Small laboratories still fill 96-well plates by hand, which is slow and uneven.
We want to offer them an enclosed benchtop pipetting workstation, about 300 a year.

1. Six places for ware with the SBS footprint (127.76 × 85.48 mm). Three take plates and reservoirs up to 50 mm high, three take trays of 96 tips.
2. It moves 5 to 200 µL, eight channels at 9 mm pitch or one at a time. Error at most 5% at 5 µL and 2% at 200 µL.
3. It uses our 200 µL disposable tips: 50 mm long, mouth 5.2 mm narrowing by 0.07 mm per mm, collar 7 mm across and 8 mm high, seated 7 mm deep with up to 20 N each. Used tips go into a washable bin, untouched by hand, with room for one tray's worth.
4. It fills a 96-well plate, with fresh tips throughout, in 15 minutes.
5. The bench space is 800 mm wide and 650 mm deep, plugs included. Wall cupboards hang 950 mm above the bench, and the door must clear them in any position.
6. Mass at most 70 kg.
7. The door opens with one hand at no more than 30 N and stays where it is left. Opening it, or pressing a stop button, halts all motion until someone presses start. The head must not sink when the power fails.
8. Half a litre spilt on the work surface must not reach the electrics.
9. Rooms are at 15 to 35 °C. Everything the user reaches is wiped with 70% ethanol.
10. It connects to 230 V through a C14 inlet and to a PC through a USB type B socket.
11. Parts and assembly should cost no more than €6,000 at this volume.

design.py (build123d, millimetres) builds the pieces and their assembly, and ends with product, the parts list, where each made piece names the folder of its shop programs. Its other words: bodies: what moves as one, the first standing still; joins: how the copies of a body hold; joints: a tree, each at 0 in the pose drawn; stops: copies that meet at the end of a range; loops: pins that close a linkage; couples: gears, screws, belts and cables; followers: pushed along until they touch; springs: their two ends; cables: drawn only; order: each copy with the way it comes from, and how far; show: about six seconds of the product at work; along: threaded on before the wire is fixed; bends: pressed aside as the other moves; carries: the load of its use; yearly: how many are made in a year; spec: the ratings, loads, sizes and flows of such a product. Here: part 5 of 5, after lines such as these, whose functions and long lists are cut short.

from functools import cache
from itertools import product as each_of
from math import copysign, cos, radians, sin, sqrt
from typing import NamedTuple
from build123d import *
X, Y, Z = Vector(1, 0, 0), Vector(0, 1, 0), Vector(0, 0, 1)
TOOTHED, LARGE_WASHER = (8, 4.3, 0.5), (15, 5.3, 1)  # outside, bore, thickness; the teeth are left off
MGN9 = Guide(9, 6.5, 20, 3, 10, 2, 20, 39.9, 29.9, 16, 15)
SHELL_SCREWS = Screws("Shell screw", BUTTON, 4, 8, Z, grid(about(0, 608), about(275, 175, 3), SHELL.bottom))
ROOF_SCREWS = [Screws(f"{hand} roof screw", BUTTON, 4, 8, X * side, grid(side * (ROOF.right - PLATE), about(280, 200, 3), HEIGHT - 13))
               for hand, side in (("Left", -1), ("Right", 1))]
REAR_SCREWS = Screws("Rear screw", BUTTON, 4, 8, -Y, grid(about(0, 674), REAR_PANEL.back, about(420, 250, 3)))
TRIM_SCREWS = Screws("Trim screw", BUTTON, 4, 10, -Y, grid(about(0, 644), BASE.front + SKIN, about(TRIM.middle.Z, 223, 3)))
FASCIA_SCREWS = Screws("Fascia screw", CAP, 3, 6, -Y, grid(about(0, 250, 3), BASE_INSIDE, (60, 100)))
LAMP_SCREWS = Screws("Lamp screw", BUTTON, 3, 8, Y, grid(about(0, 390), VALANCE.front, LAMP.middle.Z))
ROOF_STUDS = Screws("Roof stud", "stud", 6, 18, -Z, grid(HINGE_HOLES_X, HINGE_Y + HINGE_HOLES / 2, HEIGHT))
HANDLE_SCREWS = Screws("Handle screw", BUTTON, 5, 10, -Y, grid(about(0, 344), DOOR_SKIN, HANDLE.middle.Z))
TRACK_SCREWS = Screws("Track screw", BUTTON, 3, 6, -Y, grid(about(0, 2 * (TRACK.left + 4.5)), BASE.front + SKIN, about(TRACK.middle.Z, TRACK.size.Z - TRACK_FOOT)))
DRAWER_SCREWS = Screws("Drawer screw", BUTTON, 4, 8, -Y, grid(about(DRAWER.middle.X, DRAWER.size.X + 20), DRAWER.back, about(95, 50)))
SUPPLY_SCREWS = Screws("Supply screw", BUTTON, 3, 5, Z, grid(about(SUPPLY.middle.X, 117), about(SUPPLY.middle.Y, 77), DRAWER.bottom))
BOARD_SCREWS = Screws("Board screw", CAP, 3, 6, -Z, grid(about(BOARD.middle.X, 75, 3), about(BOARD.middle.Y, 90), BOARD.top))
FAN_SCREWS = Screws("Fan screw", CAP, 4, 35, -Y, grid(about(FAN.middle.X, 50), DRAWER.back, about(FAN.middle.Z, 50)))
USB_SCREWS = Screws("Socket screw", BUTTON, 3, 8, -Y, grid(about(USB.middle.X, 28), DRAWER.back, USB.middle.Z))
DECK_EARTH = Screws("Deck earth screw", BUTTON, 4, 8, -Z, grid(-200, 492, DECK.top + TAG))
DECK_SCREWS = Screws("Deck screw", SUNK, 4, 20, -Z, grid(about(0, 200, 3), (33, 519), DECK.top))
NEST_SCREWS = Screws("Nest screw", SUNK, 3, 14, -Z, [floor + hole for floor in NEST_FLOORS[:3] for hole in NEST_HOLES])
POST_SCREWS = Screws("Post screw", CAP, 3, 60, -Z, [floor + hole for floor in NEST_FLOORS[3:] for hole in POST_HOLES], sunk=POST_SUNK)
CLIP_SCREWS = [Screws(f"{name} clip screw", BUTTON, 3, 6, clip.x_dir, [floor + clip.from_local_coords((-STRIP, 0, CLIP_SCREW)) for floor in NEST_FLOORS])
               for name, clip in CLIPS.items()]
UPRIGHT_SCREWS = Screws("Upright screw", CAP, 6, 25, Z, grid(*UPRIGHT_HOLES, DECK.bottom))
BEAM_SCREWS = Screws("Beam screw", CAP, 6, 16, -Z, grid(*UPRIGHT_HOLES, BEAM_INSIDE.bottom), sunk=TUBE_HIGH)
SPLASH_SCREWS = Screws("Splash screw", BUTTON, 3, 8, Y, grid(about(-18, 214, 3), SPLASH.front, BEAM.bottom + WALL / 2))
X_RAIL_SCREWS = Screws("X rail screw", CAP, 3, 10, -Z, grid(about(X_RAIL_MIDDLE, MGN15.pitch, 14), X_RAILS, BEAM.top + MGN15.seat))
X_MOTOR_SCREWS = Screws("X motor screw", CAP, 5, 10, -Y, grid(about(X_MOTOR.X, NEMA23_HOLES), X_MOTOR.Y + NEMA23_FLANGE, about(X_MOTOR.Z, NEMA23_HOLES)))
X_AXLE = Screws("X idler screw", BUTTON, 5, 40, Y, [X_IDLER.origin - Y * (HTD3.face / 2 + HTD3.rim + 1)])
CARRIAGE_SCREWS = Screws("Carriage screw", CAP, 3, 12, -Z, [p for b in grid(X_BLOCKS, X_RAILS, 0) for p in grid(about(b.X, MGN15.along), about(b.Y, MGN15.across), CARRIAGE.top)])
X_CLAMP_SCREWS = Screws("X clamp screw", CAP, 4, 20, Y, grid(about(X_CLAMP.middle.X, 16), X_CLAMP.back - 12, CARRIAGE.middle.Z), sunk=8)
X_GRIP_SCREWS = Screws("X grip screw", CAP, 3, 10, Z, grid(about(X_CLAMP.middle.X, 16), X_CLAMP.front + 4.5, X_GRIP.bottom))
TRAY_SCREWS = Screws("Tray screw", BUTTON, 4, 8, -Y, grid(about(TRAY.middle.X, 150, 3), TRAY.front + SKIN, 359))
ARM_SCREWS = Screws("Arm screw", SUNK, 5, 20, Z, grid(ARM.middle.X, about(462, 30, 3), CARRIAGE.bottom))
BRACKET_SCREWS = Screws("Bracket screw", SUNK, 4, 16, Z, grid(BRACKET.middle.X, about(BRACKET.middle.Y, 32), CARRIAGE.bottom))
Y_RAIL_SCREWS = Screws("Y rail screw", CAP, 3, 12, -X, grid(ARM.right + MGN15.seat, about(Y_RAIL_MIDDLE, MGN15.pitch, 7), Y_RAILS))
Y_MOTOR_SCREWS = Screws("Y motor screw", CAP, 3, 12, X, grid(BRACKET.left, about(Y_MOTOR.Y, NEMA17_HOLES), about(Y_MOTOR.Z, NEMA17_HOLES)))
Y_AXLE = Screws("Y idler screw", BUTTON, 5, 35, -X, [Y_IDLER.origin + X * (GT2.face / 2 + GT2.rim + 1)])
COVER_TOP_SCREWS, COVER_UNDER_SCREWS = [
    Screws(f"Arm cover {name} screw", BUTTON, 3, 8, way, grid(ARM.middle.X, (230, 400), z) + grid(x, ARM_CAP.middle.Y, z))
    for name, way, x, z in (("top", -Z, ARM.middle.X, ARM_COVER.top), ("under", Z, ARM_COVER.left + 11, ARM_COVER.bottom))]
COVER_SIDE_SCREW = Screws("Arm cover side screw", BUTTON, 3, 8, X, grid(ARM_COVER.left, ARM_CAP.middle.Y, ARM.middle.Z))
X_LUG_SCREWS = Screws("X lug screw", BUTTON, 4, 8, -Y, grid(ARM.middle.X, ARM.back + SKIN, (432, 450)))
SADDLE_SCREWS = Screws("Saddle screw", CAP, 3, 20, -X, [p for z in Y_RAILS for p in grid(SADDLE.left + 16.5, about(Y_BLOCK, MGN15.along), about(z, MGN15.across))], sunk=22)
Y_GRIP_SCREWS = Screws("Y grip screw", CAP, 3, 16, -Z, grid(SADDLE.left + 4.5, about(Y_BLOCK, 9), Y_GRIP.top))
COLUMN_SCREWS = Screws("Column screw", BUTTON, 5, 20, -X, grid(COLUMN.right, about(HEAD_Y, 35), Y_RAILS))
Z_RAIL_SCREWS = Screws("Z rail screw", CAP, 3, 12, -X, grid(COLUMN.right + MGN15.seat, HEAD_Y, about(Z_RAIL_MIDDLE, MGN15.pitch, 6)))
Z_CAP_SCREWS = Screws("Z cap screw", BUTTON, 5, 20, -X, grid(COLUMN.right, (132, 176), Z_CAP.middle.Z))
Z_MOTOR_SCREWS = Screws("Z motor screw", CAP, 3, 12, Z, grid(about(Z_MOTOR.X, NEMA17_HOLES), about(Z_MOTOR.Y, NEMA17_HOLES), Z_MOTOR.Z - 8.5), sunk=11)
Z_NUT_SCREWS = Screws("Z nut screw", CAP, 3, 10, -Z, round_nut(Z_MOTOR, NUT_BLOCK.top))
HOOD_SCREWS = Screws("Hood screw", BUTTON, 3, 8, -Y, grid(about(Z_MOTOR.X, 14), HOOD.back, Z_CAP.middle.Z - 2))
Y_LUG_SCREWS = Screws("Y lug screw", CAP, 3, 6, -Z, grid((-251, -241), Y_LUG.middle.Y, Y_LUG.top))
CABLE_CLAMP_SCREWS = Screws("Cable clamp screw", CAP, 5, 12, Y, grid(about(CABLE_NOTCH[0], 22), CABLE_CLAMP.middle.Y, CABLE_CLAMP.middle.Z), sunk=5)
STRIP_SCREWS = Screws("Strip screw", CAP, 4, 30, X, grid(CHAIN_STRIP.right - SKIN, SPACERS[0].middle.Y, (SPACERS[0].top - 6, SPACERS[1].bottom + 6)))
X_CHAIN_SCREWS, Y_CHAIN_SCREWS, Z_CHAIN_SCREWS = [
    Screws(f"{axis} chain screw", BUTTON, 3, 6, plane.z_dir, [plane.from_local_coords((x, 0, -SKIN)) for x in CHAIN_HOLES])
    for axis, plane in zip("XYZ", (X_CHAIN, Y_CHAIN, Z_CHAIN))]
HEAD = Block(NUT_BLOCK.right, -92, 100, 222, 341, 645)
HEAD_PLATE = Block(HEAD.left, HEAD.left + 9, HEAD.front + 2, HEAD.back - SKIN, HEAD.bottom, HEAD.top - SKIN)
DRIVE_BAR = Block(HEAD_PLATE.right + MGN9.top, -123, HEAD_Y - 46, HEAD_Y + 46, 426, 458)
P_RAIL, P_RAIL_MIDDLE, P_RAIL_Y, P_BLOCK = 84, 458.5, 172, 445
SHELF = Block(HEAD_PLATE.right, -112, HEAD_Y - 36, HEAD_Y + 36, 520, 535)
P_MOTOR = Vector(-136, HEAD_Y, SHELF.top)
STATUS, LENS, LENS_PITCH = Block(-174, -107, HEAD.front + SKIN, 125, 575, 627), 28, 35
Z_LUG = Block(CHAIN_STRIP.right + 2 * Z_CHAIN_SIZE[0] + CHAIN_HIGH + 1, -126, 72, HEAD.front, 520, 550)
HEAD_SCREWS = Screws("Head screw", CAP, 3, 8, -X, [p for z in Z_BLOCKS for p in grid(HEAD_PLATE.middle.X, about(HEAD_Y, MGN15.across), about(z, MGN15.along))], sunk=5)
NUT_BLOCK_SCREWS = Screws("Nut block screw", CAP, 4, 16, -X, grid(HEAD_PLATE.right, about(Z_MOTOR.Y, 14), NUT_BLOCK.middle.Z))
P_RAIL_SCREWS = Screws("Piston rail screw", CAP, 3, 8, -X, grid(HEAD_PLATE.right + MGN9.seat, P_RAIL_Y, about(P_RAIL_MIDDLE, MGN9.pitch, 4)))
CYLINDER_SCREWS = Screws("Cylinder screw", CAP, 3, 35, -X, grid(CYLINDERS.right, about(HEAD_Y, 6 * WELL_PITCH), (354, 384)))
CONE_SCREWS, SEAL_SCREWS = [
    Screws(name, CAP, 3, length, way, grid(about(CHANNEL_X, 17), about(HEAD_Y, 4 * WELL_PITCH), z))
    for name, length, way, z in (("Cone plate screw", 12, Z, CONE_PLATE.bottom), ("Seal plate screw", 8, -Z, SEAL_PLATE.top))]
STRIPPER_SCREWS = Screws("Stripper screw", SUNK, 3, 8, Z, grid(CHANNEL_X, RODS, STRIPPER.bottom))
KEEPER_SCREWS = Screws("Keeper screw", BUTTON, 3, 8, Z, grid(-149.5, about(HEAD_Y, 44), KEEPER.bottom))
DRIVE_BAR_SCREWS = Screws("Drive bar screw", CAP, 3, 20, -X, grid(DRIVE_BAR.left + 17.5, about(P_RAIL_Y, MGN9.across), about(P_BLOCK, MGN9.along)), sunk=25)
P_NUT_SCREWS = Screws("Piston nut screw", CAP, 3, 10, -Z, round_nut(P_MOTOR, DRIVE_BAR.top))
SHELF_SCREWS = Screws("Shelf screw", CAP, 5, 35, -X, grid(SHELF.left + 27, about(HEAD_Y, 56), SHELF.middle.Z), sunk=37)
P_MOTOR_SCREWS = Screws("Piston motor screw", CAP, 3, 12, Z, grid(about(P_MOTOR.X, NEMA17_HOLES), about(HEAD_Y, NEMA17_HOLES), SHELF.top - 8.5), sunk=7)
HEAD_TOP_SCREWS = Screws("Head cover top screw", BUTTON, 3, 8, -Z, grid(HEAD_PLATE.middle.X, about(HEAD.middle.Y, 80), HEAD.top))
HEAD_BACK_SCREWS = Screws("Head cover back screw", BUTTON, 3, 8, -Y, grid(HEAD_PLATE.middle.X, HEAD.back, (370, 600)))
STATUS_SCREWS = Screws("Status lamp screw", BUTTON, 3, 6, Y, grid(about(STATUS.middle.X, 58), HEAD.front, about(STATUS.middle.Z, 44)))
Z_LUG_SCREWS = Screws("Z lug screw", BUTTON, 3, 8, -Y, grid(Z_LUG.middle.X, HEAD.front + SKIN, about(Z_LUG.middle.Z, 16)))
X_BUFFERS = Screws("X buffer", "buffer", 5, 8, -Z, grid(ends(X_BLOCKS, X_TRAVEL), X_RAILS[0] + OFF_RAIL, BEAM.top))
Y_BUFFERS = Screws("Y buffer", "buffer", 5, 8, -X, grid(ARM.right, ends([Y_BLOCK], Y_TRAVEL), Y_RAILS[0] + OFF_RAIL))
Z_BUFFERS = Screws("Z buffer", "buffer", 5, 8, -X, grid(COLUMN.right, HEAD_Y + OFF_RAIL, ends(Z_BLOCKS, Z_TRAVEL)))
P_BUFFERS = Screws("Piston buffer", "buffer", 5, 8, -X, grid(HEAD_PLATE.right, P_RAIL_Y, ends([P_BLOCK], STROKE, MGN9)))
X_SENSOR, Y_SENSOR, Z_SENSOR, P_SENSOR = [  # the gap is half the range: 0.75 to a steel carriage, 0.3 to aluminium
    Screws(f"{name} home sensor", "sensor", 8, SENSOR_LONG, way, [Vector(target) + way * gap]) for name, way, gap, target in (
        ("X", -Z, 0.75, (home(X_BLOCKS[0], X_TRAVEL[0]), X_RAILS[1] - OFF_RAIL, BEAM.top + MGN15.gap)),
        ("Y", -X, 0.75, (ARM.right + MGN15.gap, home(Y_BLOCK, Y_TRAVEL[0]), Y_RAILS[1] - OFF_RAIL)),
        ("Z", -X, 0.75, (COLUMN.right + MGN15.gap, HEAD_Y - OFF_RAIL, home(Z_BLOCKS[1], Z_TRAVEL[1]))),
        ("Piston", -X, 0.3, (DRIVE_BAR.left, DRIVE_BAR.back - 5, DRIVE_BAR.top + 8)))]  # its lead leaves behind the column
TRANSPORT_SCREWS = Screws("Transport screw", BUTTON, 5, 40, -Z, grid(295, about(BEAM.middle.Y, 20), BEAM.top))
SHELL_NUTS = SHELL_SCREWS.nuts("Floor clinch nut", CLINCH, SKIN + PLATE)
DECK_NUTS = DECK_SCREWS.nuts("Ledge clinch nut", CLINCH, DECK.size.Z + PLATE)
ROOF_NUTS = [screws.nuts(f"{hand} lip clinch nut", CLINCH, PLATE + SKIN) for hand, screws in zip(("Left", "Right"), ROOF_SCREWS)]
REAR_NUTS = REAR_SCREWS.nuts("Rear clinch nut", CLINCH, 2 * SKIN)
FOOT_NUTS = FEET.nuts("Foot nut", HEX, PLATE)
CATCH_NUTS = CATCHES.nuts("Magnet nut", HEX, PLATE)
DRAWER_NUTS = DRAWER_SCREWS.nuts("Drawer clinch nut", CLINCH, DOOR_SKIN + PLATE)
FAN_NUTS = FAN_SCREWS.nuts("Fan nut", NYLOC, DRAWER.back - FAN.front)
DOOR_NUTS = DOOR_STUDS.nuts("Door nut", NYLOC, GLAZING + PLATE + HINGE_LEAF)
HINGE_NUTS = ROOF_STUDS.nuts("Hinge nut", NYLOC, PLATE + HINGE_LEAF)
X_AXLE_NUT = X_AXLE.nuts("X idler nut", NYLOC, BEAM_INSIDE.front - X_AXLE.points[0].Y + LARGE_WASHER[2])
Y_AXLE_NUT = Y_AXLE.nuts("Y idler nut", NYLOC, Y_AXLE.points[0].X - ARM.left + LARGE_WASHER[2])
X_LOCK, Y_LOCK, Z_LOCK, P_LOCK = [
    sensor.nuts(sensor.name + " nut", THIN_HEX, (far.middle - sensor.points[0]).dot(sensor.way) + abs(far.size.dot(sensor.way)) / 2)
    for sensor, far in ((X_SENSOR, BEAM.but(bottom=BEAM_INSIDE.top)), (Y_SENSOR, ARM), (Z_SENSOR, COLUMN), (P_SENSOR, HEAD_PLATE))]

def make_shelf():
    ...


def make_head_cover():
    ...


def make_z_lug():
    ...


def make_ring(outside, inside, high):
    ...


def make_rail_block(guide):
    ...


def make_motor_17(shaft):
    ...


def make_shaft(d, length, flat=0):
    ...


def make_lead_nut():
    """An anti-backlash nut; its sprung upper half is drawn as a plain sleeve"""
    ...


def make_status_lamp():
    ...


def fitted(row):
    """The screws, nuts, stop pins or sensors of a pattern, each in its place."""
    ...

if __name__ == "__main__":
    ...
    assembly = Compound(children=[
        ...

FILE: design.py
        Plane((HEAD_PLATE.right, P_RAIL_Y, P_BLOCK), x_dir=Z, z_dir=X).location * make_rail_block(MGN9),  # Piston block-1
        SHELF.at * make_shelf(),  # Motor shelf-1
        Pos(P_MOTOR) * Rot(180, 0, 0) * make_motor_17(8),  # Piston motor-1
        Pos(P_MOTOR) * Rot(180, 0, 0) * make_shaft(8, 100),  # Piston lead screw-1
        Pos(P_MOTOR.X, P_MOTOR.Y, DRIVE_BAR.top) * make_lead_nut(),  # Piston lead nut-1
        HEAD.at * make_head_cover(),  # Head cover-1
        STATUS.at * make_status_lamp(),  # Status lamp-1
        Z_LUG.at * make_z_lug(),  # Z chain lug-1
        *fitted(SHELL_SCREWS),  # Shell screw
        *fitted(ROOF_SCREWS[0]),  # Left roof screw
        *fitted(ROOF_SCREWS[1]),  # Right roof screw
        *fitted(REAR_SCREWS),  # Rear screw
        *fitted(TRIM_SCREWS),  # Trim screw
        *fitted(FASCIA_SCREWS),  # Fascia screw
        *fitted(LAMP_SCREWS),  # Lamp screw
        *[Pos(point) * Rot(180, 0, 0) * make_ring(ROOF_STUDS.d, 0, ROOF_STUDS.length) for point in ROOF_STUDS.points],  # Roof stud
        *fitted(HANDLE_SCREWS),  # Handle screw
        *fitted(TRACK_SCREWS),  # Track screw
        *fitted(DECK_EARTH),  # Deck earth screw
        *fitted(SUPPLY_SCREWS),  # Supply screw
        *fitted(BOARD_SCREWS),  # Board screw
        *fitted(FAN_SCREWS),  # Fan screw
        *fitted(USB_SCREWS),  # Socket screw
        *fitted(DECK_SCREWS),  # Deck screw
        *fitted(NEST_SCREWS),  # Nest screw
        *fitted(POST_SCREWS),  # Post screw
        *fitted(CLIP_SCREWS[0]),  # End clip screw
        *fitted(CLIP_SCREWS[1]),  # Back clip screw
        *fitted(DRAWER_SCREWS),  # Drawer screw
        *fitted(TRANSPORT_SCREWS),  # Transport screw
        *fitted(UPRIGHT_SCREWS),  # Upright screw
        *fitted(BEAM_SCREWS),  # Beam screw
        *fitted(SPLASH_SCREWS),  # Splash screw
        *fitted(X_RAIL_SCREWS),  # X rail screw
        *fitted(X_MOTOR_SCREWS),  # X motor screw
        *fitted(X_AXLE),  # X idler screw
        *fitted(CARRIAGE_SCREWS),  # Carriage screw
        *fitted(X_CLAMP_SCREWS),  # X clamp screw
        *fitted(X_GRIP_SCREWS),  # X grip screw
        *fitted(TRAY_SCREWS),  # Tray screw
        *fitted(ARM_SCREWS),  # Arm screw
        *fitted(BRACKET_SCREWS),  # Bracket screw
        *fitted(Y_RAIL_SCREWS),  # Y rail screw
        *fitted(Y_MOTOR_SCREWS),  # Y motor screw
        *fitted(Y_AXLE),  # Y idler screw
        *fitted(COVER_TOP_SCREWS),  # Arm cover top screw
        *fitted(COVER_UNDER_SCREWS),  # Arm cover under screw
        *fitted(COVER_SIDE_SCREW),  # Arm cover side screw
        *fitted(X_LUG_SCREWS),  # X lug screw
        *fitted(SADDLE_SCREWS),  # Saddle screw
        *fitted(Y_GRIP_SCREWS),  # Y grip screw
        *fitted(COLUMN_SCREWS),  # Column screw
        *fitted(Z_RAIL_SCREWS),  # Z rail screw
        *fitted(Z_CAP_SCREWS),  # Z cap screw
        *fitted(Z_MOTOR_SCREWS),  # Z motor screw
        *fitted(Z_NUT_SCREWS),  # Z nut screw
        *fitted(HOOD_SCREWS),  # Hood screw
        *fitted(Y_LUG_SCREWS),  # Y lug screw
        *fitted(CABLE_CLAMP_SCREWS),  # Cable clamp screw
        *fitted(STRIP_SCREWS),  # Strip screw
        *fitted(X_CHAIN_SCREWS),  # X chain screw
        *fitted(Y_CHAIN_SCREWS),  # Y chain screw
        *fitted(Z_CHAIN_SCREWS),  # Z chain screw
        *fitted(HEAD_SCREWS),  # Head screw
        *fitted(NUT_BLOCK_SCREWS),  # Nut block screw
        *fitted(P_RAIL_SCREWS),  # Piston rail screw
        *fitted(CYLINDER_SCREWS),  # Cylinder screw
        *fitted(CONE_SCREWS),  # Cone plate screw
        *fitted(SEAL_SCREWS),  # Seal plate screw
        *fitted(STRIPPER_SCREWS),  # Stripper screw
        *fitted(KEEPER_SCREWS),  # Keeper screw
        *fitted(DRIVE_BAR_SCREWS),  # Drive bar screw
        *fitted(P_NUT_SCREWS),  # Piston nut screw
        *fitted(SHELF_SCREWS),  # Shelf screw
        *fitted(P_MOTOR_SCREWS),  # Piston motor screw
        *fitted(HEAD_TOP_SCREWS),  # Head cover top screw
        *fitted(HEAD_BACK_SCREWS),  # Head cover back screw
        *fitted(STATUS_SCREWS),  # Status lamp screw
        *fitted(Z_LUG_SCREWS),  # Z lug screw
        *fitted(X_BUFFERS),  # X buffer
        *fitted(Y_BUFFERS),  # Y buffer
        *fitted(Z_BUFFERS),  # Z buffer
        *fitted(P_BUFFERS),  # Piston buffer
        *fitted(X_SENSOR),  # X home sensor
        *fitted(Y_SENSOR),  # Y home sensor
        *fitted(Z_SENSOR),  # Z home sensor
        *fitted(P_SENSOR),  # Piston home sensor
        *fitted(X_LOCK),  # X home sensor nut
        *fitted(Y_LOCK),  # Y home sensor nut
        *fitted(Z_LOCK),  # Z home sensor nut
        *fitted(P_LOCK),  # Piston home sensor nut
        *fitted(SHELL_NUTS),  # Floor clinch nut
        *fitted(DECK_NUTS),  # Ledge clinch nut
        *fitted(ROOF_NUTS[0]),  # Left lip clinch nut
        *fitted(ROOF_NUTS[1]),  # Right lip clinch nut
        *fitted(REAR_NUTS),  # Rear clinch nut
        *fitted(DRAWER_NUTS),  # Drawer clinch nut
        *fitted(FOOT_NUTS),  # Foot nut
        *fitted(CATCH_NUTS),  # Magnet nut
        *fitted(FAN_NUTS),  # Fan nut
        *fitted(DOOR_NUTS),  # Door nut
        *fitted(HINGE_NUTS),  # Hinge nut
        *[nut.places[0] * Pos(0, 0, -LARGE_WASHER[2]) * make_ring(*LARGE_WASHER) for nut in (X_AXLE_NUT, Y_AXLE_NUT)],  # Idler washer
        *fitted(X_AXLE_NUT),  # X idler nut
        *fitted(Y_AXLE_NUT),  # Y idler nut
    ])
